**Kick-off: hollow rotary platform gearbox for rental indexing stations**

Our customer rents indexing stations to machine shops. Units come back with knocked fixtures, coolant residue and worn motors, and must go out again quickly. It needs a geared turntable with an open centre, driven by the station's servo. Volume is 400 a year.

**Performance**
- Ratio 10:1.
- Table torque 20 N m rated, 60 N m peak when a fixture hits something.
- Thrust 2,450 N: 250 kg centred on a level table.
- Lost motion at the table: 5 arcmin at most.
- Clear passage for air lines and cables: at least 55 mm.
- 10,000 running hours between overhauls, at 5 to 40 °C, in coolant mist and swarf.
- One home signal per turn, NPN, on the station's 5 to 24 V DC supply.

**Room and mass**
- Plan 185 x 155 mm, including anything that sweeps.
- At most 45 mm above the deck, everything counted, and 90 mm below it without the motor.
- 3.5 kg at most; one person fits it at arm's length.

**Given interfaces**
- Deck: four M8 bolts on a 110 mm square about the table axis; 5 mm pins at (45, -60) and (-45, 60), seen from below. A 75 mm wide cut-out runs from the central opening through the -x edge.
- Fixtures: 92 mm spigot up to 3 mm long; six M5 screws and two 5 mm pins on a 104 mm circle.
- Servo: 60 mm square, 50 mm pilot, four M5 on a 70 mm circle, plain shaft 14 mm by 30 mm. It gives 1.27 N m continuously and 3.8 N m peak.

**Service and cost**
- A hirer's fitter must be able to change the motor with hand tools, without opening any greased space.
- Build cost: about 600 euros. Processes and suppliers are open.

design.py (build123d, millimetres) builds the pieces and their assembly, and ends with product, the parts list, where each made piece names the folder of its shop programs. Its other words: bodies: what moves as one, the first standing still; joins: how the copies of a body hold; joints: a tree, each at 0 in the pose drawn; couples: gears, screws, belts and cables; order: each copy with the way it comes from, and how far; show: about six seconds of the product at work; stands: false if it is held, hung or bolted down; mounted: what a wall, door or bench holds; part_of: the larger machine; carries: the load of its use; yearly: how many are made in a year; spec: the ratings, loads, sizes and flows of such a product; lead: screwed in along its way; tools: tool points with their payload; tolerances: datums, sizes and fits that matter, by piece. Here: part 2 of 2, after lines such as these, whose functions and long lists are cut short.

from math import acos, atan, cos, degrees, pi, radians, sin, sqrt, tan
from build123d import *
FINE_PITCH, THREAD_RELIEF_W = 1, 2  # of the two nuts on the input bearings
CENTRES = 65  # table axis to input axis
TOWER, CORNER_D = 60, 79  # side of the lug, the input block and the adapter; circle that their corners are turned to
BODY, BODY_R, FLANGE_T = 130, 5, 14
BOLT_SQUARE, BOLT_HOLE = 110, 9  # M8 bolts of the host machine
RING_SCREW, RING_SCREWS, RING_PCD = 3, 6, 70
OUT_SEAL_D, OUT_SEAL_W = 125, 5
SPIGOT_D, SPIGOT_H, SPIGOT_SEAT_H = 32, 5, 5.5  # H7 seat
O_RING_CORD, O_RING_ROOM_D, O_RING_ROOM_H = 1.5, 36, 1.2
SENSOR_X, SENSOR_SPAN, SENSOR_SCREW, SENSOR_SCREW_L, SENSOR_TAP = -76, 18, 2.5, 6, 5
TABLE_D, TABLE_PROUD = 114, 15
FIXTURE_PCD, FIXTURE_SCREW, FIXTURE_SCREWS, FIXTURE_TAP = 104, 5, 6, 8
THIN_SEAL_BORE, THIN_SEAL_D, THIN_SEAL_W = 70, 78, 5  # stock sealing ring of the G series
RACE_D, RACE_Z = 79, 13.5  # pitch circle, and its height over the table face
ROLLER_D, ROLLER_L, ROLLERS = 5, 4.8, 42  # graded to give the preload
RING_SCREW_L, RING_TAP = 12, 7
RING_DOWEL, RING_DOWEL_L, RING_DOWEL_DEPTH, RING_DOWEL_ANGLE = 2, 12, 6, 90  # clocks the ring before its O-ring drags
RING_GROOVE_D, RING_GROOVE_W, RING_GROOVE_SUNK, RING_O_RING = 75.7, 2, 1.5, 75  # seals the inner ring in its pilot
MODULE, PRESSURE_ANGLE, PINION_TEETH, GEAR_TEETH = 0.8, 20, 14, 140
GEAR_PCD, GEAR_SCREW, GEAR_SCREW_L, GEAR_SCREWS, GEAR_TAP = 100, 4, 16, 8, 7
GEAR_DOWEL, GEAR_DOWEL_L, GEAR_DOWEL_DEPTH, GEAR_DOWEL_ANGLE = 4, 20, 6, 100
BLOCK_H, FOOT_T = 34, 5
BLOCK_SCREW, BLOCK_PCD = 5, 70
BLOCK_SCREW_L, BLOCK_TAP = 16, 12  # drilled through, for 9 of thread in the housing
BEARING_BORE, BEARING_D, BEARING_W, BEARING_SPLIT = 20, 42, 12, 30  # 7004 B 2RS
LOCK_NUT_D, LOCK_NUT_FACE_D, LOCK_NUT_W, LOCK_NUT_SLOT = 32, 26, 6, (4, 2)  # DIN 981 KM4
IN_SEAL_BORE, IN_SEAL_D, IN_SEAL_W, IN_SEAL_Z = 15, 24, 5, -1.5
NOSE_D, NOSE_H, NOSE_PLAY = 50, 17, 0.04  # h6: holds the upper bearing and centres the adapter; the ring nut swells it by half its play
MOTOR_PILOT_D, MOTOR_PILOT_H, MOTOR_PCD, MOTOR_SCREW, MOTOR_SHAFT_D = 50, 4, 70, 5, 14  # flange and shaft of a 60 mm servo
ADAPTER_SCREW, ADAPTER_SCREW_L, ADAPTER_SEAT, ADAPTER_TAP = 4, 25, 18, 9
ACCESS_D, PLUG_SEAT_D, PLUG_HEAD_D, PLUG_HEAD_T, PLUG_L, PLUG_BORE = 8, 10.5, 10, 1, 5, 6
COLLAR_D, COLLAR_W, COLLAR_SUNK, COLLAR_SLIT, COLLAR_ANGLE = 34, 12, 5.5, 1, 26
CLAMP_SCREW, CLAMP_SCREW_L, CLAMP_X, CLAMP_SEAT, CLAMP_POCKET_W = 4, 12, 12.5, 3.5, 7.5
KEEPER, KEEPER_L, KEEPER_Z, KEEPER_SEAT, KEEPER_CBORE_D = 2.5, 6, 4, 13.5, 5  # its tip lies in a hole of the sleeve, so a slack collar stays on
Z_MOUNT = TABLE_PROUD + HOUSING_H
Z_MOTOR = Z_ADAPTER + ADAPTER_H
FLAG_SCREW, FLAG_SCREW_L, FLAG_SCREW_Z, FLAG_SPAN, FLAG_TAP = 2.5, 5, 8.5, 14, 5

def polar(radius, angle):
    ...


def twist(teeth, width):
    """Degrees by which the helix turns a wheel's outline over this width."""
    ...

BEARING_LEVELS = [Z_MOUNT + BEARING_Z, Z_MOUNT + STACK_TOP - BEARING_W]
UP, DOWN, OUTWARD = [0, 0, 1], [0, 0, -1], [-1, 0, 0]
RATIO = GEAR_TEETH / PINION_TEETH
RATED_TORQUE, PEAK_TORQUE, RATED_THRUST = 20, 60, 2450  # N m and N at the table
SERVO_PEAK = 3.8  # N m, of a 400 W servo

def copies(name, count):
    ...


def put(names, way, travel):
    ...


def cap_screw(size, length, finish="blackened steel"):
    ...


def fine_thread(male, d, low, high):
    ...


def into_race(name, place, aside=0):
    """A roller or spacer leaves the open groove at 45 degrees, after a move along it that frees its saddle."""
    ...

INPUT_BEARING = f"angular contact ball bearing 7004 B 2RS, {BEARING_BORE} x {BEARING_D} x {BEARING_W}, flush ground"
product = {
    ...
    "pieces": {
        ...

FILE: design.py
        "Home flag": {"folder": "home_flag", "material": "stainless steel 304", "finish": "stainless steel"},
        "Roller": {"bought": f"cylindrical bearing roller {ROLLER_D} x {ROLLER_L}, graded", "material": "bearing steel 100Cr6", "finish": "steel"},
        "Bearing inner ring": {"bought": INPUT_BEARING, "material": "bearing steel 100Cr6", "finish": "steel", "grams": 27},
        "Bearing outer ring": {"bought": INPUT_BEARING, "material": "bearing steel 100Cr6", "finish": "steel", "grams": 40},
        "Lock nut": {"bought": f"lock nut DIN 981 KM4, M{BEARING_BORE} x {FINE_PITCH}", "material": "steel C45", "finish": "steel",
                     "threads": fine_thread(False, BEARING_BORE, 0, LOCK_NUT_W)},
        # No DIN 3760 size fits between this frame's table and its sides: seal makers supply the thin section to order
        "Output seal": {"bought": f"radial shaft seal {TABLE_D} x {OUT_SEAL_D} x {OUT_SEAL_W} NBR", "material": "rubber NBR", "finish": "black rubber"},
        "Bearing seal": {"bought": f"radial shaft seal {THIN_SEAL_BORE} x {THIN_SEAL_D} x {THIN_SEAL_W} NBR", "material": "rubber NBR", "finish": "black rubber"},
        "Input seal": {"bought": f"radial shaft seal {IN_SEAL_BORE} x {IN_SEAL_D} x {IN_SEAL_W} NBR", "material": "rubber NBR", "finish": "black rubber"},
        "Block O-ring": {"bought": f"ORING {SPIGOT_D}x{O_RING_CORD}", "material": "rubber NBR"},
        "Bore O-ring": {"bought": f"ORING {RING_O_RING}x{O_RING_CORD}", "material": "rubber NBR"},
        "Spring washer": {"bought": f"spring washer DIN 7980 {BLOCK_SCREW}", "material": "spring steel", "finish": "blackened steel"},
        "Gear dowel": {"bought": f"ISO2338 {GEAR_DOWEL}x{GEAR_DOWEL_L}"},
        "Ring dowel": {"bought": f"ISO2338 {RING_DOWEL}x{RING_DOWEL_L}"},
        "Bore screw": cap_screw(RING_SCREW, RING_SCREW_L, "nickel"),
        "Gear screw": cap_screw(GEAR_SCREW, GEAR_SCREW_L),
        "Block screw": cap_screw(BLOCK_SCREW, BLOCK_SCREW_L),
        "Adapter screw": cap_screw(ADAPTER_SCREW, ADAPTER_SCREW_L),
        "Clamp screw": cap_screw(CLAMP_SCREW, CLAMP_SCREW_L),  # class 12.9, tightened to 4.5 N m once the motor is on
        "Keeper screw": cap_screw(KEEPER, KEEPER_L),
        "Flag screw": cap_screw(FLAG_SCREW, FLAG_SCREW_L),
        "Sensor screw": cap_screw(SENSOR_SCREW, SENSOR_SCREW_L),
        "Access plug": {"bought": f"push-in hole plug {ACCESS_D}", "material": "LDPE", "finish": "black plastic"},
        # Electrics: the host controller feeds the home sensor (5 to 24 V DC) and reads its NPN output through the
        # three-pin plug on the sensor's lead. Servo, encoder, brake, stop circuit and the guard round table and flag are the host's.
        "Home sensor": {"bought": "sealed inductive sensor, flush, range 4 mm, 5-24 V DC NPN, with lead and 3-pin plug", "material": "PBT-GF30", "finish": "black plastic", "grams": 10},
    },
    "tolerances": {"Input block": {"features": [{"at": [(NOSE_D - NOSE_PLAY) / 2, 0, BLOCK_H + NOSE_H / 2], "size": "h6"}]}},
    "bodies": {
        "frame": ["Housing-1"],  # with the rollers and their spacers, which orbit at half the table's speed
        "table": ["Table-1", "Closure ring-1", "Ring gear-1", "Bearing seal-1", "Home flag-1", *copies("Gear screw", GEAR_SCREWS), *copies("Gear dowel", 2), *copies("Flag screw", 2)],
        "input": ["Pinion shaft-1", "Inner spacer-1", "Lock nut-1", "Clamp collar-1", "Clamp screw-1", "Keeper screw-1", *copies("Bearing inner ring", 2)],
    },
    "joins": [
        ["Output seal-1", "Housing-1", "press"],
        ["Bearing seal-1", "Table-1", "press"],
        ["Input seal-1", "Input block-1", "press"],
        ["Access plug-1", "Motor adapter-1", "press"],
        *[[name, "Table-1", "press"] for name in copies("Gear dowel", 2)],
        *[[name, "Pinion shaft-1", "press"] for name in copies("Bearing inner ring", 2)],
        *[[name, "Input block-1", "press"] for name in copies("Bearing outer ring", 2)],
        ["Ring dowel-1", "Inner ring-1", "press"],
        ["Clamp collar-1", "Pinion shaft-1", "clamp"],
    ],
    "joints": [
        {"name": "table", "type": "hinge", "on": "frame", "moves": "table", "at": [0, 0, RACE_Z], "axis": UP},
        {"name": "input", "type": "hinge", "on": "frame", "moves": "input", "at": [-CENTRES, 0, BEARING_LEVELS[1]], "axis": UP},
    ],
    "couples": [{"follows": "table", "drive": "input", "ratio": -1 / RATIO, "between": ["Ring gear-1", "Pinion shaft-1"]}],
    "tools": [{"on": "Table-1", "at": [0, 0, 0], "payload_kg": 250}],
    "carries": [{"on": ["Table-1"], "newtons": RATED_THRUST, "way": UP}],  # the load presses on the table's face, which is down here
    "order": [
        {"group": "fixed ring", "steps": [{"put": ["Inner ring-1"]}, put("Ring dowel-1", UP, 15)]},
        {"group": "output", "steps": [
            {"put": ["Table-1"]},
            put("Bearing seal-1", DOWN, 15),
            put(copies("Gear dowel", 2), UP, 20),
            put("@fixed ring", UP, 30),  # it stands on the table's ledge until the first rollers lift it
            # Every second roller, a spacer on each side of it, then the crossing rollers along their own axes
            *[into_race(f"Roller-{k + 1}", k) for k in range(1, ROLLERS, 2)],
            *[into_race(f"Roller spacer-{k + 1}", k + 0.5, -(-1) ** k) for k in range(ROLLERS)],
            *[into_race(f"Roller-{k + 1}", k) for k in range(0, ROLLERS, 2)],
            put("Closure ring-1", UP, 25),
            put("Output seal-1", UP, 25),  # back first over the closure ring, so its lip never meets the table's flat
            put("Ring gear-1", UP, 20),
            put(copies("Gear screw", GEAR_SCREWS), UP, 25),  # 4 N m, with threadlocker
            put("Bore O-ring-1", UP, 15),  # it sits stretched by 1%
        ]},
        {"group": "shaft", "steps": [
            {"put": ["Pinion shaft-1"]},
            put(["Bearing inner ring-1", "Bearing outer ring-1"], UP, 70),
            put(["Inner spacer-1", "Outer spacer-1"], UP, 60),
            put(["Bearing inner ring-2", "Bearing outer ring-2"], UP, 45),
            put("Lock nut-1", UP, 35),  # 25 N m, with threadlocker
        ]},
        {"group": "input unit", "steps": [
            {"put": ["Input block-1"]},
            put("Input seal-1", UP, 60),
            put("@shaft", UP, 75),  # into the block warmed to 80 C
            put("Ring nut-1", UP, 35),  # 50 N m, with threadlocker
        ]},
        {"put": ["Housing-1"]},
        # Teeth and rollers get their lithium grease, which isn't drawn
        put("@output", DOWN, 25),  # a tube over the table presses the output seal home
        put(copies("Bore screw", RING_SCREWS), UP, 25),  # with threadlocker
        put("Block O-ring-1", UP, 10),
        {**put("@input unit", UP, 25), "lead": 360 / twist(PINION_TEETH, 1), "at": [-CENTRES, 0, Z_MOUNT]},  # the pinion rolls into mesh
        put(copies("Spring washer", 4), UP, 35),
        put(copies("Block screw", 4), UP, 50),  # 8 N m, with thread sealant, once the quarter turn with the least backlash is found
        put("Clamp collar-1", UP, 20),
        put("Clamp screw-1", [*polar(1, COLLAR_ANGLE + 90), 0], 25),
        put("Keeper screw-1", [*polar(1, COLLAR_ANGLE - 90), 0], 15),  # with threadlocker
        put("Motor adapter-1", UP, 45),
        put(copies("Adapter screw", 4), UP, 55),  # with threadlocker
        put("Access plug-1", OUTWARD, 10),
        put("Home flag-1", DOWN, 20),
        put(copies("Flag screw", 2), OUTWARD, 10),  # with threadlocker, before the sensor stands in the key's way
        put("Home sensor-1", DOWN, 20),
        put(copies("Sensor screw", 2), DOWN, 20),  # with threadlocker
    ],
    "show": [
        *[{"move": {"input": 90 * RATIO * k}, "seconds": 1} for k in (1, 2, 3, 4)],
        {"move": {"input": 0}, "seconds": 2.5},
    ],
    "spec": {
        "size": [BODY / 2 + CENTRES + TOWER / 2, BODY, Z_MOTOR],
        "grams": 2800,
        "mates": [["Motor adapter-1", f"PCD {MOTOR_PCD}"], ["Table-1", f"PCD {FIXTURE_PCD}"], ["Housing-1", f"holes {BOLT_SQUARE}"]],
        "loads": [{"joint": "table", "newton_metres": RATED_TORQUE}, {"joint": "table", "newton_metres": PEAK_TORQUE}, {"on": "Table-1", "newtons": RATED_THRUST, "way": UP}],
        # The rated torque takes 2.1 N m at the input, which the host's servo gives while it indexes; all day it gives 1.27
        "work": [{"drive": "input", "by": "motor", "out": "table", "travel": 360 / RATIO, "newtons": 1000 * RATED_TORQUE, "rated": 1000 * SERVO_PEAK}],
    },
}
